**Background**

A consumer toy brand wants a mini toy quadcopter drone for indoor play. It is sold in pairs, and two players chase and "tag" each other by infrared. The aircraft will collide, land on their backs and be repaired by children. A contract toy maker, whose trade is small plastic mouldings and hand assembly, will build 100,000 aircraft a year.

**Goals**

- Flying mass 42 g, with 0.11 h (6.6 minutes) of hover on a charge.
- Supply 3.7 V, 8 W in hover. Rotor speed 18,000 rpm at most.
- Full thrust at least 1.3 times the weight.
- Tag range 3 m and radio range 20 m. The aircraft holds its height unaided and shows lights that can be seen from below.
- A downward push of 3 N on a rotor makes it give way without damage. A child sets it back by hand.
- Propellers come off with no more than 40 N and no tools. Their two hands can be told apart without a leaflet.

**Constraints**

- With propellers turning, it stays within 150 × 150 × 55 mm.
- It survives a fall of 1.5 m onto a hard floor.
- Toy safety to IEC 62115: the battery is reached only with a tool, and the fastener stays with its cover. The aircraft cannot start while it charges.
- The set's USB charger ends in a two-way polarised BT2.0 connector, 2.0 mm pitch, and charges one lithium cell.
- Cost 9 US dollars ex works, without handset, charger and packaging.
- The maker's presses do not reliably fill broad housing walls under 0.9 mm. No mould may have more than two side cores.

---

**What hover costs**

Mass decides almost everything, so I start there. The target is 42 g, but motors, cell and walls of 0.9 mm add up faster than that, so I size the rotors for 50 g. Each rotor then carries 12.5 gf, or 0.123 N.

The 150 mm square limits the discs. I take propellers of 59.6 mm on centres 74 mm apart lengthwise and about 76 mm across. Neighbouring discs clear each other by 74 − 59.6 = 14.4 mm, and the whole measures about 134 × 136 mm. Discs of 50 mm would make a smaller aircraft, but ideal hover power goes with one over the diameter, so they would need 19% more. With 59.6 mm the ideal is about 0.53 W a rotor. I estimate a real shaft torque of 0.64 mN m at 14,800 rpm, which is 0.00064 × 1550 = 1.0 W.

Brushless motors would be more efficient, but each needs a three-phase driver, and nine dollars does not stretch to four of them. I choose brushed coreless motors, 7 × 16 mm, each switched by one transistor. At 0.72 mN m per ampere and 0.8 ohm, hover takes about 1 A and 0.00072 × 1550 + 0.8 = 1.9 V, or 7.7 W for all four. At 18,000 rpm each rotor lifts 12.5 × (18,000/14,800)² = 18.5 gf on about 1.42 A, 74 gf together. The propeller sits directly on the 1 mm shaft, so there is no gearing to buy or to strip.

**A rotor that gives way**

An aircraft that lands on its back strikes with its propeller hubs, which are its highest points at 46.5 mm. A rigid frame would take that blow in its arms. Four separately folding arms would work, but they need four hinges, four detents and four lead passages. I put two motors on each of two lengthwise beams and hinge each beam to the body on one pin. The frame becomes an H with two hinges. Thrust presses each beam up against its stop, and a push from above folds it down through 85°.

The left beam turned half round is the right beam. This also puts like-handed rotors on the diagonals, as a quadcopter needs, so one pair of moulds serves both sides.

The rotor line lies 15 mm outside the pin. To give way at about 2 N, the hinge has to let go at about 30 N mm. A friction hinge on a 1.5 mm pin would need 30/(0.3 × 0.75) = 133 N of clamping, which plastic cheeks will not keep up. Instead a stainless leaf, 0.4 mm thick, bears on a lobe of the beam's knuckle. The lobe has a radius of 0.8 mm and sits 1.7 mm from the pin. It passes under the leaf's nose halfway, so the beam snaps to either end. I estimate that the leaf holds the open beam with 18 N mm, against about 2 N mm from the beam's own weight. Two ribs guide the leaf's neck with 0.1 mm a side, so that its nose, 3.4 mm wide, stays in the 4.4 mm channel between the knuckle's ears.

The arm is two webs, each 1.9 mm thick and 4.8 mm deep, joined at the top by a 1.2 mm flange. The webs run on as ribs across the beam. The motor leads pass under the flange and beneath the knuckle. Opened against their stops, the beams lean in by 2.5°.

**Motors, feet and lights in one column**

Each motor is pressed up between three ribs, 6.91 mm across, against a lip at the top of its pod. Thrust goes from the can into the lip. Below it the beam's cover carries a lamp and a clear polycarbonate foot. The foot bears on its own shoulder, so the force of a landing bypasses the motor, and it carries the lamp's light down out of the beam. Two ribs stand 0.7 mm under the can and catch it when a propeller is pushed on.

The propeller's bore slides on the shaft and grips only its last 1 mm, 0.06 mm tight. With a grip of 1.3 mm the tightest bore would take up to 45 N to pull off, 5 N too much. Raised bars tell the hands apart: two for clockwise and one for anticlockwise, on each blade and on the beam's end.

**Power, charging and the tag game**

One 250 mAh lithium cell weighs 7 g. At 25C it gives 6.25 A, just over the 6.2 A that I expect at most. That leaves next to no margin, so its voltage, its heat and its protection board must be tested at full throttle. Its plug goes into the tail from outside. For charging, the child pulls it and puts it on the USB lead, so the aircraft is dead meanwhile and needs no charging port.

The cell lies on a foam pad over a door. The door hooks in at the rear and closes with one screw at the front. That screw's 1.4 mm thread cuts once through a 1.15 mm hole; then its 0.95 mm waist turns free there and the screw cannot fall out.

The infrared emitter looks out of the nose. The receiver stands on the tail with its lens about 3.5 mm above the crown of the roof. It looks rearward, because a chaser comes from behind and a receiver that looked forward over the body would have its back to him. The board's contacts for its outer legs are laid out to match. One board carries controller, gyro, radio and a barometer for height hold. The radio's wire is 30 mm, about a quarter wave at 2.4 GHz. The power button is a tab cut into the roof and thinned to 0.7 mm, which presses a switch on the board.

**Mouldings for 100,000 a year**

The shells and beams are ABS, moulded at 0.9 mm; the belly is 1.0 mm and the door 1.05 mm. The volume pays for steel moulds. The canopy's pin holes and emitter opening all run lengthwise, so two side cores make them. The beam top uses two that meet in the knuckle's bore. The other moulds have none. Propellers are polypropylene, which bends in a strike; their edges are round and 0.7 mm thick so that they fill. Their tips still reach 56 m/s among children, so guards round the discs must be added in the 7 mm left on each side. Their shape and fixing have still to be worked out: they must fold with the beams, go on over the roof once the beams are in, leave the pods' slots open and not stand before the receiver's lens. The leaf is stamped, and both foams are die-cut.

**Assembly and service**

Feet and lamps are glued into the covers, motors pressed into the beam tops, and each beam is closed with two screws. The canopy takes emitter, leaves, barometer foam, receiver and board. Then each beam goes into its wing, and its pin is driven from the front. Each motor has its own plug, and each beam's lamps share one. The leads have bends under the board, which take up the 5 mm that a fold pushes in. The belly follows with two screws, then propellers, cell and door. Ten of the eleven screws are alike.

**Check against the brief**

- Mass 42 g: missed. I estimate about 48 g, nearly 50 g with leads. The walls are already at or near the thinnest that fills.
- Hover 0.11 h: missed. At an estimated 2.7 A, 0.25/2.7 = 0.093 h, or 5.6 minutes. The target would take 0.11 × 2.7 = 0.30 Ah at today's mass, and so a cell of more than 300 mAh, since a larger one is also heavier.
- 3.7 V: met. 8 W: missed at the cell, 2.7 × 3.7 = 10 W, although the motors take 7.7 W. Guards and stronger arms will worsen all three misses, which have no cheap cure: will the buyer accept them, or pay more for brushless motors to save power?
- 18,000 rpm: to be tested. A fresh cell could drive the rotors faster, so the firmware trims the duty to the cell's voltage and gives each motor 0.00072 × 1885 + 0.8 × 1.42 = 2.49 V at most.
- Thrust 1.3 times the weight: to be tested. I expect 74/50 = 1.5, and 1.4 with the cell at 3.5 V. Guards and stronger arms may thus add 1.4 × 50/1.3 − 50 = 4 g at most, and less if the rotors lift less than I expect.
- Tag range, radio range, height hold and visible lights: to be tested.
- Gives way at 3 N: to be tested, expected at about 2 N. The greased beam may rest between about 30 and 51° instead of snapping home, and the lobe's wear needs a life test. Whether a child can set the beam back by hand is not shown yet either, and the force for it must be measured.
- Propeller pull 40 N: to be tested, expected at about 30/1.3 = 23 N, and at up to 45/1.3 = 35 N with the tightest bore. The tightest bore must be tested for pull and the loosest for hold. The leaflet must show the child holding the beam, not the body: a pull would overload the arm, and a push folds it. Some children will hold the body all the same, so the arm and the wing's root must bear that pull too, which takes up to 35/6 = 5.8 times today's strength. Hands told apart: met, by the bars.
- 150 × 150 × 55 mm: met without the guards, at about 134 × 136 × 47 mm; to be checked with them.
- Fall of 1.5 m: missed by my own figures, and the weakest point. On one foot I reckon with 15 N, and a stiff landing can bring more, while the arm and the wing's root yield locally from 6 to 7 N. For the fall alone, both must become at least 15/6 = 2.5 times as strong. Even that may fall well short, since 15 N would need 0.49 × 1500/15 = 49 mm to stop the whole aircraft, so drop tests must show the real force, and the greater of fall and propeller pull sets the final strength.
- Battery behind a tool, captive screw, no start while charging: met. Toy safety as a whole: missed as long as the propellers have no guards. The rest of IEC 62115 is to be tested.
- Wall and side-core limits: met, with broad walls of 0.9 mm or more and at most two side cores in a mould.
- Cost: not costed. Parts, mouldings and labour, with the guards, must be priced against the 9 dollars before release. Brushed motors, one mould pair for both beams and one common screw serve it.

The motor plugs are all alike. A swapped one does no electrical harm, but the aircraft will not fly until each is at its own corner.

The model below does not have the guards or the stronger arm and wing root yet. Its release waits for them, and for the buyer's answer on mass, hover time and power.

design.py (build123d, millimetres) builds the pieces and their assembly, and ends with product, the parts list, where each made piece names the folder of its shop programs. Its other words: bodies: what moves as one, the first standing still; joins: how the copies of a body hold; joints: a tree, each at 0 in the pose drawn; holds_by: the pair that keeps a setting, or hand, or load; lifted: off the floor for this move; flexible: thin and springy; stops: copies that meet at the end of a range; cables: drawn only; order: each copy with the way it comes from, and how far; show: about six seconds of the product at work; bends: pressed aside as the other moves; yearly: how many are made in a year; spec: the ratings, loads, sizes and flows of such a product; turn: leaves its place by turning; lead: screwed in along its way; drives: what moves each axis; balances: it walks, flies, swims or balances; tolerances: datums, sizes and fits that matter, by piece. Part 1 of 2:

FILE: design.py
"""Mini battle quadcopter with an H frame: two folding side beams, four direct-drive rotors, infrared tag."""

import functools
import math
from bisect import bisect

from build123d import *


# x points to the nose, y to the left.
WALL, DRAFT, CORE_DRAFT, RIB_DRAFT, SHUT_DRAFT = 0.9, 1.5, 0.7, 0.55, 3.5  # ABS mouldings, at the thinnest wall that fills; steel shuts on steel at SHUT_DRAFT
INSIDE_R, RIB_R = WALL / 2, 0.25  # inside corners between walls, and at the roots of small ribs
UP = (Align.CENTER, Align.CENTER, Align.MIN)
SIDES = (1, -1)

# One screw but for the door's: pan-head tapping screw 1.4 x 5
SCREW_D, SCREW_LONG, HEAD_D, HEAD_HIGH = 1.4, 5, 2.7, 1.16
PILOT_D, CLEAR_D, BOSS_D, WELL_D, SPIGOT_PLAY, SPIGOT_DEEP, PEG_D = 1.1, 1.7, 3, 3.2, 0.25, 0.9, 1.2

# Body
SEAM, NOSE, TAIL, HULL_HALF, HULL_CORNER = 17.5, 29.8, -29, 15.6, 2.4
CROWN, ROOF_RADIUS, ROOF_X = 35.7, 108, 0.6  # the roof is one arc from tail to nose
SPINE_HALF, SPINE_FALL, SPINE_NOSE, SPINE_TAIL = 6.3, 0.7, 31.5, -29.3
DECK, DECK_FALL, PANEL_STEP = 36.1, 0.27, 0.7  # the deck falls outward from its ridge; the louvre panels lie a step lower
WING_TIP, WING_DRAFT, WING_CORNER = 28.5, 1, 1.2
WING_RIBS = [(9, 19, 19.9), (9.9, 14.8, 16.6)]  # upright on the wing's front face: out to x, from y, to y
WING_PLAN = [(-26.8, 3), (-26.8, 6), (-10.5, 15.2), (-9, 18), (-7.1, WING_TIP), (7.1, WING_TIP), (8.8, 18), (9.5, 15.2), (23.4, 6.2), (23.4, 3)]
HULL_BROW, SPINE_BROW = 27, 33  # radii with which the nose leans back from the seam
LOUVRES = [(-27.2, -11, (7.4, 9.2, 11.1, 13)), (10, 22.4, (8.3, 9.9, 11.5, 13.1))]  # from x, to x, the y of each step
LOUVRE_HIGH, LOUVRE_WIDE = 0.45, 1.2
SCOOP_X, SCOOP_HALF, SCOOP_FLOOR, SCOOP_SLOPE, GRILLE_PITCH = 12.6, 4.5, 33.8, 3.5, 1.4
PLINTH_X, PLINTH_LONG, PLINTH_WIDE, PLINTH_TOP = -18, 6.4, 10, 35
TAB_ROOT, TAB_SHOULDER, TAB_TIP, TAB_HALF, TAB_SLOT, BUTTON_X = -5, 0.6, 2.7, 2.3, 0.6, 1  # the power button is a tab in the spine
TAB_THICK = 0.7  # thinned from below, so that it bends easily
EYE_Z, EYE_D, EYE_SEAT = 27.6, 4.2, 25.4  # the emitter's opening
FLOOR, BELLY_WALL, BELLY_DRAFT, BILGE, CHIN_DRAFT = 9, 1, 4, 1.6, 14
SOLE = FLOOR + BELLY_WALL  # the inner face of floor and door
KEEL = [(TAIL - 1, 15.4), (-20.8, FLOOR), (26.6, FLOOR), (32.2, 18)]  # x, z
ROOT_Y, ROOT_HALF, ROOT_TOP = 20.3, 8.3, 19  # the belly's shoulder under each wing, which stops the folded beam
SHELL_SCREWS = [(s * 24.3, s * 9.6) for s in SIDES]  # on one diagonal; ribs keep the other two corners flush

# Battery bay and door
CELL_X, CELL_LONG, CELL_WIDE, CELL_THICK, CELL_PLAY = 0.6, 32, 20.5, 7.2, 0.3  # the largest 702030 pack with its protection board; the play is that at its seat
PAD_LONG, PAD_WIDE, PAD_THICK, PAD_SQUEEZE, PAD_CORNER = 28, 8, 2, 0.6, 1
CELL_Z = SOLE + PAD_THICK - PAD_SQUEEZE
CELL_TOP = CELL_Z + CELL_THICK
BAY_DRAFT, HOOP_WIDE, HOOP_LIP, HOOP_SPAN = 3, 3, 2.2, 25  # tabs on the hoops leave HOOP_SPAN open, so that they hold a pack of 30 as well
# The cell's leads come out through a window under the tail, and its plug (BT2.0) goes into the tail from outside
# For charging it is pulled and put on the USB charger of the set, so that the aircraft is dead meanwhile
PLUG_WIDE, PLUG_THICK, PLUG_PITCH, PLUG_GRIP, PLUG_IN, SOCKET_LONG = 6.2, 3.4, 2, 4.5, 4, 7
WINDOW_REAR, WINDOW_FRONT, WINDOW_HALF, LOOP_Z = -27.2, -22.6, 3.6, 11.3
VENT_LONG, VENT_WIDE, VENT_PITCH, VENT_YS = 10.8, 2.4, 12, (-8.9, -5.4, 5.4, 8.9)
DOOR_REAR, DOOR_FRONT, DOOR_HALF, DOOR_THICK, DOOR_GAP, TONGUE_HALF, TONGUE_LONG = -19, 20.2, 11.8, 1.05, 0.25, 4, 1.8
DOOR_SCREW_X, LUG_END, LUG_HALF, LUG_Z, LUG_TOP = 23.2, 25.6, 3.4, 10.15, 11.15  # the lug is cranked, so that the screw's head lies flush
# The door's screw is captive (IEC 62115): its thread cuts through the lug once, and then its waist turns free there
DOOR_SCREW_LONG, DOOR_SCREW_PITCH, WAIST_D, WAIST_LONG, LUG_HOLE_D = 8, 0.45, 0.95, 4.6, 1.15

# Flight board and what stands on it
BOARD_LONG, BOARD_WIDE, BOARD_THICK, BOARD_CORNER, BOARD_Z = 41, 24, 0.8, 3, 23.2
BOARD_TOP = BOARD_Z + BOARD_THICK
SPUR_END, SPUR_HALF, SPUR_CORNER = -27.6, 6, 0.8  # the board's spur carries the battery socket to the tail
BOARD_SCREWS, BOARD_PEGS = [(-13.5, 9.6), (13.5, -9.6)], [(-13.5, -9.6), (13.5, 9.6)]
# Molex Pico-EZmate 78171 sockets under the board, one for each motor and one for each beam's lamps; their plugs go in upward, across the pull of the leads
HARNESS_AT, LAMP_SOCKET_Y, HARNESS_PITCH, HARNESS_BACK, HARNESS_MOUTH, HARNESS_HIGH, HARNESS_LEAD_Z = (8.5, 9.3), 3.1, 1.2, 2, 2.5, 1.6, 1
PORT_X, PORT_Z, PORT_PLAY = TAIL, BOARD_Z - PLUG_THICK / 2, 0.2  # the battery socket's mouth
INLET_X, INLET_D, INLET_PIN = PORT_X + SOCKET_LONG + 0.6, 1.1, 0.7  # its bent pins
SWITCH_HIGH, PLUNGER_HIGH, SWITCH_TRAVEL = 1.4, 0.5, 0.25  # C&K KMR2
BARO_AT, BARO_HIGH, FOAM_WIDE, FOAM_THICK, FOAM_POST_D = (-13.2, 3.6), 0.95, 4.6, 4, 2.4  # the sensor sinks into its foam
ANTENNA_AT, EMITTER_PADS = (19.2, -3.2), [(18.8, -0.9), (18.8, 0.9)]

# The receiver is glued into a pocket of the plinth; its legs pass through a slot in the pocket's floor to the board
RECEIVER_TOP, RECEIVER_WIDE, RECEIVER_THICK, RECEIVER_HIGH, RECEIVER_PITCH, RECEIVER_PLAY, LENS_X, LENS_R = 42.3, 6.2, 2.7, 8, 2.54, 0.15, 0.3, 2
RECEIVER_SEAT, LEG_SLOT = RECEIVER_TOP - RECEIVER_HIGH, 1

# Beam, upright about its own origin, which lies midway between the tips of its feet; +y is outward
ROTOR_X, FOOT_Y, CANT = 37, 39.9, 2.5  # opened against their stops, the beams lean in by CANT
BEAM_END, BEAM_SEAM, BEAM_ARCH, BEAM_FULL, BEAM_DRAFT, END_DRAFT, END_ROUND = 45.6, 24, 2, 3.2, 3, 8, 0.8
BEAM_ROWS = [(0, 5.8, 30.1, 19), (10, 5.8, 30.1, 18.9), (20, 6.1, 29.9, 18.5), (28, 6.7, 29, 18), (36, 7.1, 27.6, 17.7), (41, 6.3, 26.9, 18), (47, 3.4, 25.9, 19)]  # x, half width, top, bottom
POD_TOP, POD_DISH, POD_LIP, POD_HOLE_D = 37, 0.35, 1, 6
POD_ROWS = [(24, 6.3, 22), (28, 6.2, 21.4), (30, 6.15, 18.8), (31.5, 6.1, 14), (33, 6.05, 11), (35, 6, 8.5), (POD_TOP, 5.9, 6.8)]  # z, radius, length of the fairing
SLOT_ANGLE, SLOT_WIDE, SLOT_FOOT = 51, 4.2, 30
GRIP_ANGLES, GRIP_FOOT = (0, 115, -115), 27.5  # ribs that hold the motor
SADDLE_TOP, SADDLE_WALL, NECK_IN, NECK_HALF, NECK_FLOOR = 30.7, 1.05, -8.4, 6.6, 21
SADDLE_PLAN = [(NECK_HALF, NECK_IN), (7.2, -5), (9, -1.2), (13.4, 3.3)]
CUP = [(6.1, 21), (5.85, 12.8), (4.9, 8), (3.8, 6.9)]  # radius, z
BEAM_SCREW_X, BEAM_BOSS_Z, DIMPLE_D = 15.7, 23.2, 1.6
LEAD_D, POWER_LEAD_D, LEAD_GRIP, MOTOR_LEAD_Z, LAMP_LEAD_Z = 0.6, 1.6, 1.1, 26.5, 21.5  # each pair of leads is pinched between a screw boss and a rib
AIR_AT, AIR_LONG, AIR_WIDE = (24.6, 1.5), 9.2, 2  # slots in the cover let out the air that cools the motors
FOOT_D, FOOT_WAIST = 3.7, 6.6  # straight from FOOT_WAIST up
# The foot bears on a shoulder in the cup's sleeve, and the lamp sits in the same sleeve from above
FOOT_SEAT, LAMP_SEAT, LIGHT_HOLE_D, GLUE_PLAY, FOOT_CORE_D, FOOT_CORE_Z = 9.6, 14.6, 2.2, 0.1, 1.4, 4.5
BACKSTOP_R, BACKSTOP_PLAY = 2.9, 0.7  # ribs in the cup, under the rim of the motor's can and clear of one that is 0.5 longer
LED_D, LED_FLANGE_D, LED_FLANGE, LED_LONG, LED_LEGS, LAMP_LEGS = 3, 3.8, 1, 5.3, 4, 2  # 3 mm leaded lamp (T-1), its legs cropped
PRESS, RIB_PRESS, SHAFT_PRESS, PIN_PRESS = 0.02, 0.09, 0.06, 0.015  # interference on the diameter; emitter and motors are shut in as well

# Hinge: ISO 8745 grooved pin 1.5 x 16, tight in the wing and free in the knuckle
PIN_D, PIN_LONG, PIN_Y, PIN_Z, PIN_PLAY, FOLD = 1.5, 16, -15, 25.4, 0.2, 85
HINGE_Y = FOOT_Y + PIN_Y * math.cos(math.radians(CANT)) - PIN_Z * math.sin(math.radians(CANT))
HINGE_Z = PIN_Y * math.sin(math.radians(CANT)) + PIN_Z * math.cos(math.radians(CANT))
KNUCKLE_HALF, KNUCKLE_PLAY, EAR_R, HUB_R, CHEEK_HOLE_X, CHEEK_HOLE_D = 4.1, 0.15, 1.9, 1.5, 5.8, 1.5
CHEEK_TAPER, CHEEK_FOOT = [(6, 22), (10, 14.6), (10, 22)], ROOT_TOP + 0.1  # x, y of the wedge by which each cheek runs out into the wing's wall, above the belly's shoulder
ARM_STOP, ARM_DEEP, ARM_FLANGE, CHANNEL_HALF, LAND_IN = 1.4, 4.8, 1.2, 2.2, 2.3  # the arm's top lies ARM_STOP over the pin and meets the wing from LAND_IN outward
ARM_FOOT, ARM_ROOT = PIN_Z + ARM_STOP - ARM_DEEP, NECK_IN + 0.6
CROSS_RIB, CROSS_RIB_THICK = [(-6.5, ARM_FOOT), (-2, 25.5), (6, 28.5)], 1.15  # y, z of its lower edge; thickness at its root
# A steel leaf with a steep nose lies against a lobe of the knuckle, which lifts it and passes under it halfway through the fold; greased
LOBE_ARM, LOBE_R, LOBE_LEAN = 1.7, 0.8, 43
LOBE = (PIN_Y - LOBE_ARM * math.sin(math.radians(LOBE_LEAN - CANT)), PIN_Z + LOBE_ARM * math.cos(math.radians(LOBE_LEAN - CANT)))
LEAF_THICK, LEAF_CORNER, LEAF_SCREW_Y, LEAF_PEG_AT, LEAF_PEG_D, LEAF_RIB_Y, LEAF_RIB_HALF = 0.4, 1, 9, (11.6, 1.5), 1.4, 14.5, 3.6
LEAF_WEB = [(0.8, LEAF_SCREW_Y), (KNUCKLE_HALF + 0.6, HINGE_Y - 2)]  # x, y of the ends of each web over the leaf
LEAF_ROWS = [(7, 2), (13.5, 4.6), (15, 4.6), (20.8, 1.7)]  # y, half width
GUIDE_Y, GUIDE_THICK, GUIDE_PLAY, GUIDE_LEAD = 21.3, 1, 0.1, 0.3  # two ribs keep the leaf's nose between the knuckle's ears
NOSE_Y, NOSE_Z, NOSE_R, NOSE_DOWN, NOSE_RAMP, NOSE_UP, NOSE_TAIL = 21, 2.4, 1.6, 45, 0.45, 70, 0.42  # it starts NOSE_Z over the pin: a bend down, a ramp, a bend up
LEAF_Z = HINGE_Z + NOSE_Z

# Rotor: coreless motor 7 x 16 with a 1 mm shaft
MOTOR_D, MOTOR_LONG, SHAFT_D, SHAFT_OUT = 7, 16, 1, 7
MOTOR_TOP = POD_TOP - POD_DISH - POD_LIP
PROP_Z, PROP_PITCH, ROOT_ANGLE, CAMBER, EDGE_THICK = 37.2, 33, 23, 0.02, 0.7
HUB_BASE_D, HUB_NECK_D, HUB_D, HUB_HIGH, HUB_BAND, HUB_DIMPLE, BLADE_Z = 4.8, 5.2, 5.9, 9.3, 3, 1.2, 4.5
BLADE_ROWS = [(0.8, 4.8, 1.1), (4, 5.8, 1), (8, 8.2, 0.88), (12, 9.6, 0.8), (16, 10.3, 0.75), (20, 9.9, 0.74), (24, 8.6, 0.73), (27, 6.6, 0.72), (29, 4, 0.72), (29.8, 1.4, 0.72)]  # radius, chord, thickness
BLADE_STATIONS = (0.8, 3.2, 6, 9, 12, 15, 18, 21, 23.5, 25.5, 27, 28.2, 29, 29.5, 29.8)
BORE_PLAY, BORE_GRIP, GRIP_TOLERANCE = 0.04, 1, 0.03  # the hub slides on its shaft and grips only the tip, so that fingers change it with about 23 N, and 35 N at most
BORE_END = MOTOR_TOP + SHAFT_OUT - PROP_Z
MARK_AT, MARK_PITCH, MARK_WIDE, MARK_HIGH, MARKS = 5.5, 1.6, 0.8, 0.2, {"CW": 2, "CCW": 1}  # raised bars tell the hand, on each blade and on the beam's end
END_MARK = (43, 44.4, 26.7)  # from x, to x, top
ROTOR_RPM = 18000


# ---------------------------------------------------------------- sketching aids

def tan(angle):
    return math.tan(math.radians(angle))


def through(rows, x):
    """The row at x, on curves that pass through the given rows and never overshoot them."""
    rates = [[(v - u) / (b[0] - a[0]) for u, v in zip(a, b)] for a, b in zip(rows, rows[1:])]
    slopes = [rates[0], *([2 * p * q / (p + q) if p * q > 0 else 0 for p, q in zip(a, b)] for a, b in zip(rates, rates[1:])), rates[-1]]
    k = min(max(bisect([r[0] for r in rows], x) - 1, 0), len(rows) - 2)
    h = rows[k + 1][0] - rows[k][0]
    t = (x - rows[k][0]) / h
    return [(1 + 2 * t) * (1 - t) ** 2 * a + t * (1 - t) ** 2 * h * p + t * t * (3 - 2 * t) * b + t * t * (t - 1) * h * q
            for a, b, p, q in zip(rows[k], rows[k + 1], slopes[k], slopes[k + 1])]


def sloped(rows, x, column, inset):
    """How far a column of the rows moves at x, under a wall of that thickness."""
    return inset * math.hypot(1, (through(rows, x + 0.1)[column] - through(rows, x - 0.1)[column]) / 0.2)


def outline(points, inset=0, corner=0):
    """A polygon, drawn anticlockwise."""
    area = sum(a[0] * b[1] - a[1] * b[0] for a, b in zip(points, [*points[1:], points[0]]))
    with BuildSketch() as sketch:
        Polygon(*(points if area > 0 else points[::-1]), align=None)
        if inset:
            offset(amount=-inset, kind=Kind.INTERSECTION)
        if corner:
            fillet(sketch.vertices(), corner)
    return sketch.sketch


def panel(x0, x1, half, inset=0, corner=0):
    return outline([(x0, -half), (x1, -half), (x1, half), (x0, half)], inset, corner)


def prism(plan, z0, z1, draft=DRAFT):
    """The plan at z0, narrowing toward z1."""
    with BuildPart() as post:
        extrude(Plane.XY.offset(z0) * plan, abs(z1 - z0), dir=(0, 0, 1), taper=draft)
        if z1 < z0:
            mirror(about=Plane.XY.offset(z0), mode=Mode.REPLACE)
    return post.part


def across(profile, plane, half):
    """A profile on Plane.XZ or Plane.YZ, drawn out to both sides."""
    with BuildPart() as bar:
        extrude(plane * profile, half, both=True)
    return bar.part


def turned(points):
    """Points (radius, z), closed along the axis and turned about z."""
    with BuildPart() as ring:
        revolve(Plane.XZ * outline([(0, points[0][1]), *points, (0, points[-1][1])]), Axis.Z)
    return ring.part


def rooted(body, features, radius, mode=Mode.ADD, above=0):
    """The body with those features, rounded where they meet it above that height. Cut from a shell's room, they leave ribs with round roots."""
    with BuildPart() as p:
        add(body)
        add(features, mode=mode)
        fillet([e for e in p.edges(Select.NEW) if (e @ 0.5).Z > above], radius)
    return p.part


def post(d, tip, root, lead=0):
    """A boss or core pin, d across at its tip and thicker toward its root; lead chamfers the tip."""
    way = math.copysign(lead, root - tip)
    return turned([*([(d / 2 - lead, tip)] if lead else []), (d / 2, tip + way), (d / 2 + abs(root - tip) * tan(CORE_DRAFT), root)])


def pilot(mouth, deep):
    """The hole that a screw taps from below, with its lead-in."""
    return turned([(SCREW_D / 2 + 0.05, mouth), (PILOT_D / 2 + 0.03, mouth + 0.3), (PILOT_D / 2 - 0.03, mouth + deep)])


def screw_well(seat):
    """From below: room for head and driver, and the hole through the seat."""
    return turned([(WELL_D / 2 + 12 * tan(CORE_DRAFT), seat - 12), (WELL_D / 2, seat), (CLEAR_D / 2, seat), (CLEAR_D / 2, seat + WALL)])


def socket_boss(seat, root):
    """The tube round a screw well; its socket takes the tip of the other half's boss."""
    bore, floor = (BOSS_D + SPIGOT_PLAY) / 2, seat + WALL
    return turned([(bore, floor), (bore, floor + SPIGOT_DEEP), (WELL_D / 2 + WALL, floor + SPIGOT_DEEP), (WELL_D / 2 + WALL + (floor - root) * tan(CORE_DRAFT), root)])


# ---------------------------------------------------------------- canopy

def arched(section):
    """A section (y, z) at the crown, swept along the arc of the roof."""
    axis = Axis((ROOF_X, 0, CROWN - ROOF_RADIUS), (0, 1, 0))
    with BuildPart() as roof:
        revolve((Plane.YZ.offset(ROOF_X) * section).rotate(axis, -27), axis, 54)
    return roof.part


def deck_z(y):
    return DECK - DECK_FALL * abs(y)


def under_deck(drop):
    """All that lies that far under the left deck."""
    return arched(outline([(2, 0), (32, 0), *((y, deck_z(y) - drop * math.hypot(1, DECK_FALL)) for y in (32, 2))]))


def behind(nose, radius, inset):
    """All that lies behind an arc which rises from the seam at x = nose."""
    with BuildSketch() as side:
        with Locations((nose - radius, SEAM - radius * tan(DRAFT))):
            Circle(radius - inset)
            Rectangle(60, 50, align=(Align.MAX, Align.CENTER))
    return across(side.sketch, Plane.XZ, 20)


def scoop(inset):
    """The air scoop in the spine; its floor runs out toward the nose."""
    floor = Plane(Location((SCOOP_X, 0, SCOOP_FLOOR), (0, SCOOP_SLOPE, 0)))
    with BuildPart() as p:
        for z, grow in ((-inset, 0.75 * inset - 0.3), (2.5, inset + 0.5)):
            with BuildSketch(floor.offset(z)):
                add(panel(-grow, 14, SCOOP_HALF + grow, corner=3.3 + grow))
        loft(ruled=True)
    return p.part


@functools.cache
def canopy_skin(inset):
    """Hull, wings, spine and plinth, that far under the outer face."""
    with BuildPart() as hull:
        add(prism(panel(TAIL, NOSE + 5, HULL_HALF, inset), SEAM, 40))
        add(under_deck(PANEL_STEP + inset), mode=Mode.INTERSECT)
        add(behind(NOSE, HULL_BROW, inset), mode=Mode.INTERSECT)
        fillet([e for e in hull.edges() if (e @ 0.5).Z > SEAM + 0.1 and (e @ 0.5).Y > 2.1], HULL_CORNER - inset)
    with BuildPart() as wing:
        add(prism(outline(WING_PLAN, inset), SEAM, 36, WING_DRAFT))
        if not inset:
            fillet([e for e in wing.edges() if (e @ 0.5).Y > WING_TIP - 1 and abs((e % 0.5).Z) > 0.9], WING_CORNER)
        add(under_deck(inset), mode=Mode.INTERSECT)
        if inset == WALL:
            fillet([e for e in wing.edges() if (e @ 0.5).Z > HINGE_Z + 3 and (e @ 0.5).Y > SPINE_HALF], INSIDE_R)
    with BuildSketch() as ridge:
        edge = CROWN - SPINE_FALL * (8 / SPINE_HALF) ** 2 - inset
        with BuildLine():
            Bezier((-8, edge), (0, 2 * (CROWN - inset) - edge), (8, edge))
            Polyline((8, edge), (8, 0), (-8, 0), (-8, edge))
        make_face()
    with BuildPart() as spine:
        add(prism(panel(SPINE_TAIL, SPINE_NOSE + 5, SPINE_HALF, inset), SEAM, 40))
        add(arched(ridge.sketch), mode=Mode.INTERSECT)
        add(behind(SPINE_NOSE, SPINE_BROW, inset), mode=Mode.INTERSECT)
        fillet([e for e in spine.edges() if (e @ 0.5).Z > SEAM + 0.1 and abs((e @ 0.5).Y) < 1], HULL_CORNER - inset)
        if inset == WALL:
            fillet([e for e in spine.edges() if (e @ 0.5).Z > SEAM + 0.1 and abs((e @ 0.5).Y) > 1], INSIDE_R)
    with BuildPart() as skin:
        add([hull.part, wing.part])
        mirror(about=Plane.XZ)
        add(spine.part)
        add(prism(panel(PLINTH_X - PLINTH_LONG / 2, PLINTH_X + PLINTH_LONG / 2, PLINTH_WIDE / 2, inset), 31, PLINTH_TOP - inset, 3))
        add(scoop(inset), mode=Mode.SUBTRACT)
    return skin.part


def louvres():
    steps = []
    for x0, x1, places in LOUVRES:
        for y in places:
            z = deck_z(y) - PANEL_STEP
            step = outline([(y - LOUVRE_WIDE, z - 0.2), (y + 0.1, z - 0.4), (y, z + LOUVRE_HIGH), (y - LOUVRE_WIDE, z + LOUVRE_WIDE * DECK_FALL - 0.1)])
            steps.append(arched(step) & prism(panel(x0, x1, 20), 25, 36))
    return [*steps, *(s.mirror(Plane.XZ) for s in steps)]


def wing_ribs():
    ribs = [prism(outline([(x - 1, y0), (x, y0), (x, y1), (x - 1, y1)]), SEAM, 36, RIB_DRAFT) & under_deck(PANEL_STEP) for x, y0, y1 in WING_RIBS]
    return [*ribs, *(rib.mirror(Plane.XZ) for rib in ribs)]


def grille():
    """Five small ribs on the back wall of the scoop."""
    rib = across(outline([(-0.5, -0.4), (2.4, -0.4), (0.1, 1), (-0.5, 1)]), Plane.XZ, 0.4)
    return [Pos(SCOOP_X + 0.1 * k * k, k * GRILLE_PITCH, SCOOP_FLOOR - 0.04 * k * k) * rib for k in range(-2, 3)]


def under_wings():
    """The room below and beside each wing in which its beam swings. It leaves a gusset from under the pin to the seam."""
    with BuildSketch() as side:
        with BuildLine():
            Polyline((HINGE_Y, HINGE_Z - 2.7), (ROOT_Y + 1.9, CHEEK_FOOT), (ROOT_Y, SEAM), (ROOT_Y, SEAM - 5), (70, SEAM - 5), (70, HINGE_Z + 2), (WING_TIP, HINGE_Z + 2))
            ThreePointArc((WING_TIP, HINGE_Z + 2), (HINGE_Y + 3.1, HINGE_Z - 1.6), (HINGE_Y, HINGE_Z - 2.7))
        make_face()
    cheeks = across(side.sketch, Plane.YZ, 70)
    half, lobe = KNUCKLE_HALF + KNUCKLE_PLAY + 0.1, LOBE_ARM + LOBE_R + 0.3
    fork = prism(panel(-half, half, 20), -7, lobe + 1, CORE_DRAFT)
    fork &= across(outline([(-4, -6), (18, -6), (18, ARM_STOP), (LAND_IN, ARM_STOP), (LAND_IN - 0.2, lobe), (-3.9, lobe)]), Plane.YZ, 10)
    left = [cheeks, Location((0, HINGE_Y, HINGE_Z), (CANT, 0, 0)) * fork]
    return [*left, *(tool.mirror(Plane.XZ) for tool in left)]


def hinge_frame(s):
    """Under one wing: the boss and rib on which the leaf lies, and webs that carry their load to the cheeks of the hinge.."""
    seat = LEAF_Z + LEAF_THICK
    above = across(outline([(s * y, z) for y, z in ((0, seat + 0.2), (LEAF_RIB_Y, seat + 0.2), (HINGE_Y, seat + 1.1), (HINGE_Y, CROWN), (0, CROWN))]), Plane.YZ, 10)
    with BuildPart() as p:
        with Locations((0, s * LEAF_SCREW_Y)):
            add(post(BOSS_D, seat, CROWN))
        with Locations((0, s * (LEAF_RIB_Y - 0.5))):
            add(prism(panel(-LEAF_RIB_HALF, LEAF_RIB_HALF, 0.6), CROWN, seat, RIB_DRAFT))
        add(Pos(0, s * (HINGE_Y + LAND_IN + 2.8)) * prism(panel(-5, 5, 3), 31, HINGE_Z))  # the land that stops the open beam
        for t in SIDES:
            add(above & prism(outline([(t * (x + k * 0.65), s * y) for (x, y), k in zip([*LEAF_WEB, *LEAF_WEB[::-1]], (-1, -1, 1, 1))]), CROWN, seat, RIB_DRAFT))
            add(prism(outline([(t * x, s * y) for x, y in ((KNUCKLE_HALF - 0.4, ROOT_Y + 1), (10, ROOT_Y + 1), (10, 30), (KNUCKLE_HALF - 0.4, 30))]), 31, CHEEK_FOOT))
    return p.part


def leaf_guides():
    """A rib on each side of each leaf's neck, from the roof down past the leaf, with a lead-in at its tip.."""
    edge, end, tip, root = LEAF_ROWS[-1][1] + GUIDE_PLAY, LEAF_WEB[-1][0], LEAF_Z - GUIDE_LEAD, deck_z(GUIDE_Y) - WALL / 2
    lean = (root - LEAF_Z) * tan(RIB_DRAFT)
    rib = across(outline([(edge + GUIDE_LEAD, tip), (edge, LEAF_Z), (edge - lean, root), (end + lean, root), (end, tip)]), Plane.XZ, GUIDE_THICK)
    rib &= prism(panel(0, end + 1, GUIDE_THICK / 2), root, tip, RIB_DRAFT)
    return [Pos(0, s * GUIDE_Y) * Rot(0, 0, turn) * rib for s in SIDES for turn in (0, 180)]


def canopy_room():
    """The inside, less the frames and bosses that carry the beams and the belly."""
    room = rooted(canopy_skin(WALL), [hinge_frame(s) for s in SIDES], INSIDE_R, Mode.SUBTRACT)
    return rooted(room, [Pos(x, y) * post(BOSS_D, SEAM, CROWN, 0.3) for x, y in SHELL_SCREWS], INSIDE_R, Mode.SUBTRACT, SEAM + 1)


def canopy_fittings():
    """The posts and seats that hang from the roof."""
    with BuildPart() as p:
        with Locations(*BOARD_SCREWS):
            add(post(BOSS_D, BOARD_TOP, CROWN))
        with Locations(*BOARD_PEGS):
            add(post(PEG_D + 1, BOARD_TOP, CROWN))
            add(post(PEG_D, BOARD_Z - 1.4, BOARD_TOP, 0.2))
        with Locations((BUTTON_X, 0)):
            add(post(1.5, BOARD_TOP + SWITCH_HIGH + PLUNGER_HIGH, CROWN))
        with Locations(BARO_AT):
            add(post(FOAM_POST_D, BOARD_TOP + FOAM_THICK, CROWN))
        add(prism(panel(PLINTH_X - PLINTH_LONG / 2 + 0.4, PLINTH_X + PLINTH_LONG / 2 - 0.4, PLINTH_WIDE / 2 - 0.4), CROWN, RECEIVER_SEAT - WALL))  # the floor under the receiver
        add(prism(panel(SPINE_TAIL, PORT_X + PLUG_IN, WALL / 2 + 0.05), CROWN, BOARD_TOP, RIB_DRAFT))  # backs the board over the battery socket
        with BuildSketch(mode=Mode.PRIVATE) as tube:
            with Locations((0, EYE_Z)):
                Circle(EYE_D / 2 + WALL)
            add(outline([(s * (EYE_D / 2 + WALL + lean), z) for s, lean, z in ((1, 0, EYE_Z), (1, 0.15, CROWN), (-1, 0.15, CROWN), (-1, 0, EYE_Z))]))
        add(across(tube.sketch, Plane.YZ, 40) & prism(panel(EYE_SEAT - 0.1, 40, 5), CROWN, SEAM, CORE_DRAFT))
        with Locations(*((-s * LEAF_PEG_AT[1], s * LEAF_PEG_AT[0]) for s in SIDES)):
            add(post(PEG_D, LEAF_Z - 0.6, LEAF_Z + LEAF_THICK + 1, 0.2))
        add([prism(outline([(t * x, s * y) for x, y in CHEEK_TAPER]), deck_z(HULL_HALF), CHEEK_FOOT, RIB_DRAFT) for s in SIDES for t in SIDES])
        add(canopy_skin(WALL / 2), mode=Mode.INTERSECT)
    return p.part


def canopy_pilots():
    return [*(Pos(x, y) * pilot(SEAM, 5) for x, y in SHELL_SCREWS),
            *(Pos(x, y) * pilot(BOARD_TOP, 5) for x, y in BOARD_SCREWS),
            *(Pos(0, s * LEAF_SCREW_Y) * pilot(LEAF_Z + LEAF_THICK, 5.1) for s in SIDES)]


def cheek_holes():
    return [Pos(t * CHEEK_HOLE_X, s * HINGE_Y) * post(CHEEK_HOLE_D, HINGE_Z + PIN_D / 2 + WALL, 32) for s in SIDES for t in SIDES]


def along_x(y, z, points):
    """Points (radius, x), turned about a line along x."""
    return Location((0, y, z), (0, 90, 0)) * turned(points)


def eye():
    bore = (LED_D - PRESS) / 2
    return along_x(0, EYE_Z, [(bore, EYE_SEAT - 1), (bore, EYE_SEAT + 1.6), (EYE_D / 2 - 0.05, EYE_SEAT + 1.6), (EYE_D / 2 + 0.5, 60)])


def port_notch():
    """The battery socket looks out through the tail."""
    foot, head = SEAM - 1, BOARD_Z + PORT_PLAY
    return prism(panel(SPINE_TAIL - 3, SPINE_TAIL + 2.3, PLUG_WIDE / 2 + PORT_PLAY + (head - foot) * tan(SHUT_DRAFT)), foot, head, SHUT_DRAFT)


def receiver_pocket():
    """The receiver's seat, and the slot for its legs."""
    half, wide = RECEIVER_THICK / 2 + RECEIVER_PLAY, RECEIVER_WIDE / 2 + RECEIVER_PLAY
    return [prism(panel(PLINTH_X - half, PLINTH_X + half, wide), RECEIVER_SEAT, PLINTH_TOP + 1, -SHUT_DRAFT),
            prism(panel(PLINTH_X - LEG_SLOT / 2, PLINTH_X + LEG_SLOT / 2, RECEIVER_PITCH + LEG_SLOT / 2), RECEIVER_SEAT - WALL, PLINTH_TOP, -SHUT_DRAFT)]


def pin_holes(way):
    return [along_x(s * HINGE_Y, HINGE_Z, [((PIN_D - PIN_PRESS) / 2, way * 3), ((PIN_D - PIN_PRESS) / 2, way * 7.2), (PIN_D / 2 + 0.4, way * 8), (PIN_D / 2 + 1.4, way * 60)]) for s in SIDES]


def make_canopy():
    with BuildPart() as p:
        add(canopy_skin(0))
        add([*louvres(), *wing_ribs(), *grille()])
        add(canopy_room(), mode=Mode.SUBTRACT)
        add(canopy_fittings())
        add(under_wings(), mode=Mode.SUBTRACT)
        add(leaf_guides())
        ends = [(x, CROWN - (x - ROOF_X) ** 2 / (2 * ROOF_RADIUS) - TAB_THICK) for x in (TAB_ROOT - 0.6, BUTTON_X - 1.5)]
        add(across(outline([*ends, *((x, CROWN - 3) for x, _ in ends[::-1])]), Plane.XZ, TAB_HALF + TAB_SLOT / 2), mode=Mode.SUBTRACT)
        with BuildSketch(Plane.XY.offset(CROWN - 2)):
            for grow, mode in ((TAB_SLOT, Mode.ADD), (0, Mode.SUBTRACT)):
                half = [(TAB_ROOT - (not grow), TAB_HALF + grow), (TAB_SHOULDER + grow / 2.4, TAB_HALF + grow)]
                add(outline([*half, (TAB_TIP + grow * 1.4, 0), *((x, -y) for x, y in half[::-1])]), mode=mode)
        extrude(amount=3, mode=Mode.SUBTRACT)
        add([*receiver_pocket(), *canopy_pilots(), *cheek_holes(), eye(), port_notch(), *pin_holes(1), *pin_holes(-1)], mode=Mode.SUBTRACT)
    return p.part


# ---------------------------------------------------------------- belly and battery door

@functools.cache
def belly_skin(inset):
    with BuildPart() as tub:
        add(prism(panel(TAIL, NOSE, HULL_HALF, inset, HULL_CORNER - inset), SEAM, FLOOR + inset, BELLY_DRAFT))
        fillet(tub.faces().sort_by(Axis.Z)[0].edges(), BILGE - inset)
        add(prism(panel(SPINE_TAIL, SPINE_NOSE, SPINE_HALF, inset), SEAM, FLOOR + 2, CHIN_DRAFT))
        add(across(outline([(KEEL[0][0], 25), KEEL[0], (KEEL[1][0] + 2.3, FLOOR - 1.6), (KEEL[2][0] - 1, FLOOR - 1.6), KEEL[3], (KEEL[3][0], 25)], inset), Plane.XZ, 20), mode=Mode.INTERSECT)
    with BuildPart() as roots:
        add(prism(panel(-ROOT_HALF, ROOT_HALF, ROOT_Y, inset), SEAM, FLOOR, BELLY_DRAFT))
        add(across(outline([(-24, 25), (-24, 18), (-13, FLOOR + 2.4), (13, FLOOR + 2.4), (24, 18), (24, 25)], inset), Plane.YZ, 20), mode=Mode.INTERSECT)
    with BuildPart() as skin:
        add([tub.part, roots.part])
    return skin.part


def round_cell(grow):
    """The cell's plan at the floor, with its play and the draft that opens the bay downward."""
    grow += CELL_PLAY + (CELL_TOP - SOLE) * tan(BAY_DRAFT)
    return CELL_LONG / 2 + grow, CELL_WIDE / 2 + grow


def bay():
    """The room for the cell and the door, and the window through which the plug is threaded, all open from below."""
    (ends, half), lip = round_cell(0), CELL_TOP - HOOP_LIP
    with BuildPart() as p:
        add(prism(panel(DOOR_REAR, DOOR_FRONT, DOOR_HALF, corner=0.8), SOLE, FLOOR - 2, 0))
        add(prism(panel(DOOR_FRONT - 1, LUG_END + 0.05, LUG_HALF + 0.05), FLOOR - 0.5, LUG_TOP))
        add(prism(panel(DOOR_REAR + 0.02, DOOR_FRONT - 0.3, half), SOLE, lip, BAY_DRAFT))
        add(prism(panel(CELL_X - ends, CELL_X + ends, half), SOLE, CELL_TOP, BAY_DRAFT))
    return [p.part, prism(panel(WINDOW_REAR, WINDOW_FRONT, WINDOW_HALF, corner=0.6), SEAM - 2, FLOOR, -SHUT_DRAFT)]


def door_screw_hole():
    """A plain bore in which the loosened screw's thread lies."""
    start = LUG_Z + WAIST_LONG
    bore = turned([(CLEAR_D / 2 + 0.2, LUG_TOP), (CLEAR_D / 2 - 0.02, LUG_TOP + 0.3), (SCREW_D / 2 + 0.08, start)])
    return Pos(DOOR_SCREW_X, 0) * (bore + pilot(start, DOOR_SCREW_LONG - WAIST_LONG + 0.6))


def belly_holes():
    return [*bay(), door_screw_hole(), *(Pos(x, y) * screw_well(SEAM - WALL) for x, y in SHELL_SCREWS)]


def make_belly():
    (ends, half), under_port = round_cell(BELLY_WALL), BOARD_Z - PLUG_THICK - PORT_PLAY
    with BuildPart() as fittings:
        with Locations(*SHELL_SCREWS):
            add(socket_boss(SEAM - WALL, FLOOR))
        for x, y in SHELL_SCREWS:
            s, wall = math.copysign(1, y), HULL_HALF - WALL
            rib = [(wall - 1.1, FLOOR), (wall + 0.5, FLOOR), (wall + 0.5, SEAM), (wall - 0.1, SEAM), (wall - 0.3, SEAM + 1.2), (wall - 1, SEAM + 1.2)]
            add(Pos(-x, 0) * (across(outline([(s * u, z) for u, z in rib]), Plane.YZ, 1) & prism(panel(-BELLY_WALL / 2, BELLY_WALL / 2, HULL_HALF), SEAM + 2, FLOOR, -RIB_DRAFT)))
        add([belly_skin(WALL / 2) + Pos(0, 0, SEAM) * Box(70, 2 * HULL_HALF, 5, align=UP)], mode=Mode.INTERSECT)
    with BuildPart() as p:
        add(belly_skin(0))
        add(belly_skin(BELLY_WALL), mode=Mode.SUBTRACT)
        add(fittings.part)
        for s in SIDES:  # hoops over the cell on ledges for the door, tongues between the cheeks
            x0, x1 = sorted((CELL_X + s * (ends - 0.1), CELL_X + s * (ends - HOOP_WIDE - 1.5)))
            with Locations(*((0, t * (DOOR_HALF + 0.1)) for t in SIDES)):
                add(prism(panel(x0, x1, BELLY_WALL), SOLE, SOLE + BELLY_WALL))
            add(prism(panel(CELL_X + s * ends, CELL_X + s * (ends - HOOP_WIDE), half), SOLE, CELL_TOP + BELLY_WALL, BAY_DRAFT))
            add(prism(panel(CELL_X + s * (ends - HOOP_WIDE + 1), CELL_X + s * HOOP_SPAN / 2, 2), CELL_TOP, CELL_TOP + BELLY_WALL))
            add(Pos(0, s * (ROOT_Y - BELLY_WALL / 2)) * prism(panel(-6.9, 6.9, BELLY_WALL / 2), SEAM, ROOT_TOP, 0))
        add(prism(panel(DOOR_FRONT - 0.2, LUG_END + BELLY_WALL + 0.05, LUG_HALF + BELLY_WALL + 0.05), SOLE - 0.2, LUG_TOP + BELLY_WALL))
        add(prism(panel(DOOR_FRONT - 0.15, DOOR_SCREW_X, BELLY_WALL / 2 + 0.08), LUG_TOP, SEAM, RIB_DRAFT))
        with Locations((DOOR_SCREW_X, 0)):  # the door screw's boss runs on as a post that backs the emitter's flange
            add(post(SCREW_D + 2 * BELLY_WALL, LUG_Z + DOOR_SCREW_LONG + 0.6 + WALL, LUG_TOP))
        with Locations((EYE_SEAT - LED_FLANGE - 1.1, 0)):
            add(post(1.7, EYE_Z - 0.7, LUG_Z + DOOR_SCREW_LONG + 1, 0.2))
        add(prism(panel(SPINE_TAIL, SPINE_TAIL + BELLY_WALL, PLUG_WIDE / 2 + PORT_PLAY), SEAM, under_port, 0))  # closes the notch under the battery socket
        add(belly_holes(), mode=Mode.SUBTRACT)
    return p.part


def make_door():
    """Hooks in by its tongue at the rear."""
    with BuildPart() as p:
        extrude(Plane.XY.offset(SOLE - DOOR_THICK) * panel(DOOR_REAR, DOOR_FRONT, DOOR_HALF, DOOR_GAP, 0.8), DOOR_THICK, dir=(0, 0, 1))
        rear, front, end, top = DOOR_REAR + DOOR_GAP, DOOR_FRONT - DOOR_GAP, LUG_END - DOOR_GAP, SOLE
        add(across(outline([(rear, top), (rear + 1.5, top), (rear + 0.8, top + DOOR_THICK + 0.3), (rear - TONGUE_LONG, top + DOOR_THICK + 0.3),
                            (rear - TONGUE_LONG, top + 0.3), (rear - 1, top + 0.1), (rear, top + 0.1)]), Plane.XZ, TONGUE_HALF))
        add(across(outline([(front - 1.4, top - 0.3), (front, top - 0.3), (front + 1, LUG_Z), (end, LUG_Z), (end, LUG_TOP), (front - 0.9, LUG_TOP)]), Plane.XZ, LUG_HALF - DOOR_GAP))
        with BuildSketch(Plane.XY.offset(SOLE)):  # vents that cool the cell, on both sides of the pad
            with Locations(*(((DOOR_REAR + DOOR_FRONT) / 2, y) for y in VENT_YS)), GridLocations(VENT_PITCH, 0, 3, 1):
                SlotOverall(VENT_LONG, VENT_WIDE)
        extrude(amount=-DOOR_THICK, mode=Mode.SUBTRACT)
        with Locations((DOOR_SCREW_X, 0, LUG_TOP)):
            Hole(LUG_HOLE_D / 2)
    return p.part


def make_battery_pad():
    with BuildPart() as p:
        extrude(panel(-PAD_LONG / 2, PAD_LONG / 2, PAD_WIDE / 2, corner=PAD_CORNER), PAD_THICK, dir=(0, 0, 1))
    return p.part


# ---------------------------------------------------------------- beams

def seam_z(x):
    return BEAM_SEAM - BEAM_ARCH * (x / BEAM_END) ** 2


def beyond_seam(side):
    """All that lies above (1) or below (-1) the beam's arched seam."""
    with BuildSketch() as profile:
        with BuildLine():
            Bezier((-80, seam_z(80)), (0, 2 * BEAM_SEAM - seam_z(80)), (80, seam_z(80)))
            Polyline((80, seam_z(80)), (80, side * 80), (-80, side * 80), (-80, seam_z(80)))
        make_face()
    return across(profile.sketch, Plane.XZ, 60)


def bar(side, inset):
    """The waisted bar above (1) or below (-1) the seam; it runs on a little past it."""
    wires, turns = [], [math.radians(a) for a in (0, 3.5, 13, 29, 49, 71, 85)]
    for k in range(-16, 17):
        x = k * BEAM_ROWS[-1][0] / 16
        row, base = through(BEAM_ROWS, abs(x)), seam_z(x) - side * (0.3 + inset / 3)
        half, high = row[1] - sloped(BEAM_ROWS, abs(x), 1, inset), row[2 if side > 0 else 3] - side * inset - base
        rise = [math.sin(t) ** (2 / BEAM_FULL) for t in turns]
        quarter = [((half - tan(BEAM_DRAFT) * abs(high) * r) * math.cos(t) ** (2 / BEAM_FULL), base + high * r) for t, r in zip(turns, rise)]
        points = [Vector(x, y, z) for y, z in (*quarter, *((-y, z) for y, z in quarter[::-1]))]
        steps = [0, 1, 2.2, 3.5, 4.9, 6.5, 8]
        wires.append(Wire([Edge.make_spline(points, parameters=[*steps, *(18.3 - s for s in steps[::-1])]), Edge.make_line(points[-1], points[0])]))
    with BuildSketch() as ends:
        SlotCenterToCenter(2 * ROTOR_X, 2 * (BEAM_END - ROTOR_X - inset + 3 * tan(END_DRAFT)))
    with BuildPart() as body:
        add(Solid.make_loft(wires))
        add(prism(ends.sketch, seam_z(BEAM_END) - 3 * side, seam_z(BEAM_END) + 10 * side, END_DRAFT), mode=Mode.INTERSECT)
        fillet([e for f in body.faces().filter_by(GeomType.CONE) for e in f.edges() if side * ((e @ 0.5).Z - seam_z(BEAM_END)) > 1.5], INSIDE_R if inset else END_ROUND)
    return body.part


def pod(inset):
    """The front motor sleeve, with the fairing that runs from it into the bar."""
    wires, low, high = [], POD_ROWS[0][0] - inset / 2, POD_TOP - (POD_DISH + POD_LIP) * inset / WALL
    for k in range(11):
        z = low + (high - low) * k / 10
        _, radius, length = through(POD_ROWS, z)
        radius, length = radius - inset, length - inset * math.hypot(1, 3.4 * (POD_TOP + 1 - z) / 8) if z > 30 else length - inset * math.hypot(1, 3.4)
        turns = [math.radians(a) for a in range(-180, 180, 18)]
        points = [(ROTOR_X + radius * math.cos(t) - (length - radius) * max(-math.cos(t), 0) ** 3, radius * math.sin(t), z) for t in turns]
        wires.append(Wire([Edge.make_spline(points, periodic=True, parameters=list(range(21)))]))
    with BuildPart() as sleeve:
        add(Solid.make_loft(wires))
        if inset == WALL:
            fillet(sleeve.faces().sort_by(Axis.Z)[-1].edges(), INSIDE_R)
    return sleeve.part


def saddle(inset):
    """The band over the middle of the bar, which runs inward as the neck."""
    top = SADDLE_TOP - SADDLE_WALL * inset / WALL
    with BuildSketch() as profile:
        with BuildLine():
            ThreePointArc((-10, top - 1.5), (-2.5, top), (5, top - 1.1))
            Polyline((5, top - 1.1), (5, 20), (-10, 20), (-10, top - 1.5))
        make_face()
    with BuildPart() as body:
        add(prism(outline([*SADDLE_PLAN, *((-x, y) for x, y in SADDLE_PLAN[::-1])], inset), BEAM_SEAM - 0.8, 33))
        add(across(profile.sketch, Plane.YZ, 20), mode=Mode.INTERSECT)
    return body.part


@functools.cache
def beam_top_skin(inset):
    with BuildPart() as skin:
        add(rooted(bar(1, inset), [pod(inset), pod(inset).rotate(Axis.Z, 180)], INSIDE_R + inset))
        add(saddle(inset))
    return skin.part


def at_rotors(*tools):
    """Each tool, drawn about z, at both ends of the beam."""
    return [Rot(0, 0, turn) * Pos(ROTOR_X, 0) * tool for turn in (0, 180) for tool in tools]


def pod_openings():
    """Two slots that leave a springy finger at the end of the sleeve, the dish and the hole for the shaft."""
    with BuildSketch() as mouth:
        with BuildLine():
            ThreePointArc((-SLOT_WIDE / 2, SLOT_FOOT + 1.8), (0, SLOT_FOOT), (SLOT_WIDE / 2, SLOT_FOOT + 1.8))
            Polyline((SLOT_WIDE / 2, SLOT_FOOT + 1.8), (SLOT_WIDE / 2 + 0.3, 39), (-SLOT_WIDE / 2 - 0.3, 39), (-SLOT_WIDE / 2, SLOT_FOOT + 1.8))
        make_face()
    slot = across(mouth.sketch, Plane.YZ, 8) & across(outline([(4.2, SLOT_FOOT - 1), (7.5, SLOT_FOOT - 1), (7.5, 40), (0.6, 40)]), Plane.XZ, 5)
    dish = turned([(POD_HOLE_D / 2, MOTOR_TOP), (POD_HOLE_D / 2, POD_TOP - POD_DISH), (4.4, POD_TOP - POD_DISH), (5.6, POD_TOP + POD_DISH)])
    return at_rotors(dish, *(Rot(0, 0, s * SLOT_ANGLE) * slot for s in SIDES))


def webs(profile):
    """A profile (y, z) on the plan of the arm's two webs, which thin out where they enter the beam."""
    inner, outer = CHANNEL_HALF - 0.04, KNUCKLE_HALF + 0.04
    plan = outline([(inner, PIN_Y - 3), (outer, PIN_Y - 3), (outer, NECK_IN + WALL), (inner + CROSS_RIB_THICK, NECK_IN + 4), (inner + CROSS_RIB_THICK, 7), (inner, 7)])
    web = across(profile, Plane.YZ, 5) & prism(plan, SADDLE_TOP + 0.3, ARM_FOOT - 1, RIB_DRAFT)
    return [web, web.mirror(Plane.YZ)]


def cross_ribs():
    """The webs run on as ribs across the beam."""
    return webs(outline([(ARM_ROOT, ARM_FOOT), *CROSS_RIB, (CROSS_RIB[-1][0], SADDLE_TOP), (ARM_ROOT, SADDLE_TOP)]))


def knuckle():
    """Two deep webs, which ride on the pin; between them a flange, and a half hub that carries the lobe."""
    top, root, lean = PIN_Z + ARM_STOP, ARM_ROOT, math.radians(LOBE_LEAN - CANT)
    with BuildSketch() as ear:
        add(outline([(PIN_Y - EAR_R, PIN_Z), (PIN_Y - 0.55 * EAR_R, PIN_Z - 0.83 * EAR_R), (PIN_Y + 1.7, ARM_FOOT), (root, ARM_FOOT), (root, top),
                     (PIN_Y + EAR_R, top), (PIN_Y + 1, PIN_Z + EAR_R), (LOBE[0], PIN_Z + EAR_R), (LOBE[0] - LOBE_R, LOBE[1])]))
        with Locations((PIN_Y, PIN_Z)):
            Circle(EAR_R)
        with Locations(LOBE):
            Circle(LOBE_R)
    with BuildSketch() as middle:
        flank = (LOBE[0] + LOBE_R * math.cos(lean), LOBE[1] + LOBE_R * math.sin(lean))
        add(outline([(PIN_Y - HUB_R, PIN_Z), (PIN_Y + HUB_R, PIN_Z), (PIN_Y + LAND_IN, top - ARM_FLANGE), (root, top - ARM_FLANGE), (root, top), (flank[0] + 0.5, top), flank, (PIN_Y - HUB_R, LOBE[1])]))
        with Locations(LOBE):
            Circle(LOBE_R)
    heels = webs(outline([(root, ARM_FOOT), *CROSS_RIB[:2], (CROSS_RIB[1][0], top), (root, top)]))
    return [*webs(ear.sketch), *heels, across(middle.sketch, Plane.YZ, CHANNEL_HALF + 0.3)]


def neck_tie():
    """The bar's wall runs on through the neck."""
    return Pos(0, WALL / 2 - BEAM_ROWS[0][1]) * prism(panel(-NECK_HALF, NECK_HALF, CROSS_RIB_THICK / 2), SADDLE_TOP - WALL + 0.2, BEAM_SEAM, RIB_DRAFT)


def lead_way():
    """The opening in the neck, under the arm's flange."""
    return prism(outline([(s * (CHANNEL_HALF + 0.5), y) for s, y in ((-1, PIN_Y + 3), (1, PIN_Y + 3), (1, -6), (-1, -6))]), ARM_FOOT, PIN_Z + ARM_STOP - ARM_FLANGE + 0.3)


def lead_ribs(boss, tip, root):
    """A rib beside each screw boss of that radius, with a lead-in at its tip."""
    edge, way = -boss - LEAD_GRIP, math.copysign(1, root - tip)
    rib = across(outline([(edge - 0.5, tip), (edge - 0.02, tip + way * 0.5), (edge + 0.05, root), (-8, root), (-8, tip)]), Plane.YZ, 1)
    return [Pos(s * BEAM_SCREW_X, 0) * (rib & prism(panel(-0.5, 0.5, 9), tip, root, -RIB_DRAFT)) for s in SIDES]

def end_marks():
    """As many bars on each end of the beam as on the blades that belong there."""
    x0, x1, top = END_MARK
    mark = prism(panel(x0, x1, MARK_WIDE / 2 + 0.05), top - 1, top, SHUT_DRAFT)
    return [Rot(0, 0, turn) * Pos(0, (k - (MARKS[hand] - 1) / 2) * MARK_PITCH) * mark for turn, hand in ((0, "CW"), (180, "CCW")) for k in range(MARKS[hand])]


def beam_pilots():
    return [Pos(s * BEAM_SCREW_X, 0) * pilot(BEAM_BOSS_Z, 5.2) for s in SIDES]


def knuckle_bore(way):
    return along_x(PIN_Y, PIN_Z, [((PIN_D + PIN_PLAY) / 2, 0), ((PIN_D + PIN_PLAY) / 2, way * (KNUCKLE_HALF - 0.3)), (PIN_D / 2 + 0.4, way * KNUCKLE_HALF), (PIN_D / 2 + 0.45, way * (KNUCKLE_HALF + 2))])


def make_beam_top():
    bore, wall = (MOTOR_D - RIB_PRESS) / 2, POD_ROWS[0][1] + 0.7
    grip = across(outline([(bore, MOTOR_TOP + 0.3), (bore, GRIP_FOOT + 1), (bore + 0.5, GRIP_FOOT), (wall, GRIP_FOOT), (wall, MOTOR_TOP + 0.3)]), Plane.XZ, 1)
    grip &= prism(panel(0, 8, WALL / 2 + 0.18), MOTOR_TOP + 1, GRIP_FOOT - 2, CORE_DRAFT)
    ribs = [*at_rotors(*(Rot(0, 0, a) * grip for a in GRIP_ANGLES)), *cross_ribs()]
    room = rooted(beam_top_skin(WALL), ribs, RIB_R, Mode.SUBTRACT, BEAM_SEAM) - lead_ribs(BOSS_D / 2 + 0.05, MOTOR_LEAD_Z - 1.2, SADDLE_TOP)
    with BuildPart() as p:
        add([beam_top_skin(0), *end_marks()])
        add(room, mode=Mode.SUBTRACT)
        add(beyond_seam(-1), mode=Mode.SUBTRACT)
        with Locations(*((s * BEAM_SCREW_X, 0) for s in SIDES)):
            add(post(BOSS_D, BEAM_BOSS_Z, 29.5, 0.3))
        fillet(p.edges(Select.NEW), INSIDE_R)
        add(lead_way(), mode=Mode.SUBTRACT)
        add(knuckle())
        neck = p.edges().filter_by_position(Axis.Y, NECK_IN, NECK_IN + 0.2).filter_by_position(Axis.X, -KNUCKLE_HALF - 0.1, KNUCKLE_HALF + 0.1)
        fillet(neck.filter_by_position(Axis.Z, BEAM_SEAM + 1, PIN_Z + ARM_STOP + 0.1), INSIDE_R)  # the arm's root
        add(neck_tie())
        add([*beam_pilots(), knuckle_bore(1), knuckle_bore(-1)], mode=Mode.SUBTRACT)
        for tool in pod_openings():
            add(tool, mode=Mode.SUBTRACT)
        with Locations(*((s * BEAM_SCREW_X, 0, 29.75) for s in SIDES)):
            Cone(DIMPLE_D / 2 - 0.2, DIMPLE_D / 2 + 0.2, 0.6, align=UP, mode=Mode.SUBTRACT)
    return p.part


@functools.cache
def beam_cover_skin(inset):
    neck = [SADDLE_PLAN[0], SADDLE_PLAN[1], (SADDLE_PLAN[1][0], -2)]
    cup = turned([(r - inset, z + rise * inset) for (r, z), rise in zip(CUP, (0.5, 0.1, 0.45, 1))])
    with BuildPart() as skin:
        add(rooted(bar(-1, inset), at_rotors(cup), INSIDE_R + inset))
        add(prism(outline([*neck, *((-x, y) for x, y in neck[::-1])], inset), BEAM_SEAM + 0.2, NECK_FLOOR + inset))
        if not inset:
            fillet([e for e in skin.edges(Select.NEW) if (e @ 0.5).Z < BEAM_SEAM - 1], INSIDE_R)
    return skin.part


def cover_holes():
    """From below: the feet's seats, the screws' wells and the air slots."""
    bore, mouth, floor = (FOOT_D + GLUE_PLAY) / 2, CUP[-1][1], through(BEAM_ROWS, AIR_AT[0])[3]
    with BuildSketch() as plan:
        SlotOverall(AIR_LONG, AIR_WIDE)
    slot = prism(plan.sketch, floor - 0.6, floor + 1.8, SHUT_DRAFT)
    return [*at_rotors(turned([(bore + 0.3, mouth), (bore, mouth + 0.3), (bore, FOOT_SEAT), (LIGHT_HOLE_D / 2, FOOT_SEAT), (LIGHT_HOLE_D / 2, FOOT_SEAT + WALL)])),
            *(Pos(s * BEAM_SCREW_X, 0) * screw_well(BEAM_BOSS_Z - WALL) for s in SIDES),
            *(Pos(s * AIR_AT[0], t * AIR_AT[1]) * slot for s in SIDES for t in SIDES)]


def neck_notch():
    """The arm's webs and the leads pass through the cover's neck."""
    return Pos(0, NECK_IN) * prism(panel(-KNUCKLE_HALF - KNUCKLE_PLAY, KNUCKLE_HALF + KNUCKLE_PLAY, 1.5), NECK_FLOOR + WALL, BEAM_SEAM + 1, -SHUT_DRAFT)


def make_beam_cover():
    foot, lamp, shoulder = (FOOT_D + GLUE_PLAY) / 2, (LED_D + GLUE_PLAY) / 2, FOOT_SEAT + WALL
    sleeve = turned([(foot + WALL + 0.05, CUP[-1][1] + WALL / 2), (foot + WALL, shoulder), (lamp + WALL + 0.04, shoulder + 1), (lamp + WALL, LAMP_SEAT)])
    low, high = CUP[-1][1], MOTOR_TOP - MOTOR_LONG - BACKSTOP_PLAY
    backstop = across(outline([(foot, low), (foot, LAMP_SEAT - 0.3), (BACKSTOP_R - 0.1, LAMP_SEAT - 0.3), (BACKSTOP_R, high), (7, high), (7, low)]), Plane.YZ, 1)
    backstop &= prism(panel(-WALL / 2 - 0.05, WALL / 2 + 0.05, 8), low, high, RIB_DRAFT)
    ribs = [*at_rotors(backstop, backstop.mirror(Plane.XZ)), *lead_ribs(WELL_D / 2 + WALL + 0.03, LAMP_LEAD_Z + 1.2, BEAM_ROWS[2][3])]
    with BuildPart() as p:
        add(beam_cover_skin(0))
        add(rooted(beam_cover_skin(WALL), ribs, RIB_R, Mode.SUBTRACT), mode=Mode.SUBTRACT)
        add([beyond_seam(1), neck_notch()], mode=Mode.SUBTRACT)
        add(at_rotors(sleeve))
        with Locations(*((s * BEAM_SCREW_X, 0) for s in SIDES)):
            add(socket_boss(BEAM_BOSS_Z - WALL, 19.3))
        fillet(p.edges(Select.NEW), INSIDE_R)
        add(at_rotors(turned([(LIGHT_HOLE_D / 2, shoulder), (lamp - 0.03, shoulder + 0.5), (lamp, LAMP_SEAT - 0.2), (lamp + 0.15, LAMP_SEAT)])), mode=Mode.SUBTRACT)
        add(cover_holes(), mode=Mode.SUBTRACT)
    return p.part


def foot_core():
    return post(FOOT_CORE_D, FOOT_CORE_Z, FOOT_SEAT, 0.3)


def make_foot():
    """A clear rod that carries the lamp's light out of the cup."""
    tip = FOOT_D / 2 - 0.07
    with BuildPart() as p:
        with BuildSketch(Plane.XZ):
            with BuildLine():
                RadiusArc((0, 0), (tip, tip), -tip)
                Polyline((tip, tip), (FOOT_D / 2, FOOT_WAIST), (FOOT_D / 2, FOOT_SEAT), (0, FOOT_SEAT), (0, 0))
            make_face()
        revolve(axis=Axis.Z)
        add(foot_core(), mode=Mode.SUBTRACT)
    return p.part


def leaf_plan(end):
    rows = [*LEAF_ROWS, (end, LEAF_ROWS[-1][1])]
    return [*((x, -half) for x, half in rows), *rows[::-1]]


def make_leaf():
    """Lies along x, from the middle of the body outward."""
    mean = NOSE_R + LEAF_THICK / 2
    with BuildPart() as p:
        with BuildSketch(Plane.XZ):
            with BuildLine():
                flat = Line((0, LEAF_THICK / 2), (NOSE_Y, LEAF_THICK / 2))
                down = JernArc(flat @ 1, flat % 1, mean, -NOSE_DOWN)
                ramp = PolarLine(down @ 1, NOSE_RAMP, -NOSE_DOWN)
                up = JernArc(ramp @ 1, ramp % 1, mean, NOSE_UP)
                PolarLine(up @ 1, NOSE_TAIL, NOSE_UP - NOSE_DOWN)
            trace(line_width=LEAF_THICK)
        extrude(amount=6, both=True)
        with BuildSketch():
            add(outline(leaf_plan(NOSE_Y + 10), corner=LEAF_CORNER))
            with Locations((LEAF_SCREW_Y, 0)):
                Circle(CLEAR_D / 2, mode=Mode.SUBTRACT)
            with Locations(LEAF_PEG_AT):
                Circle(LEAF_PEG_D / 2, mode=Mode.SUBTRACT)
        extrude(amount=3, both=True, mode=Mode.INTERSECT)
    return p.part
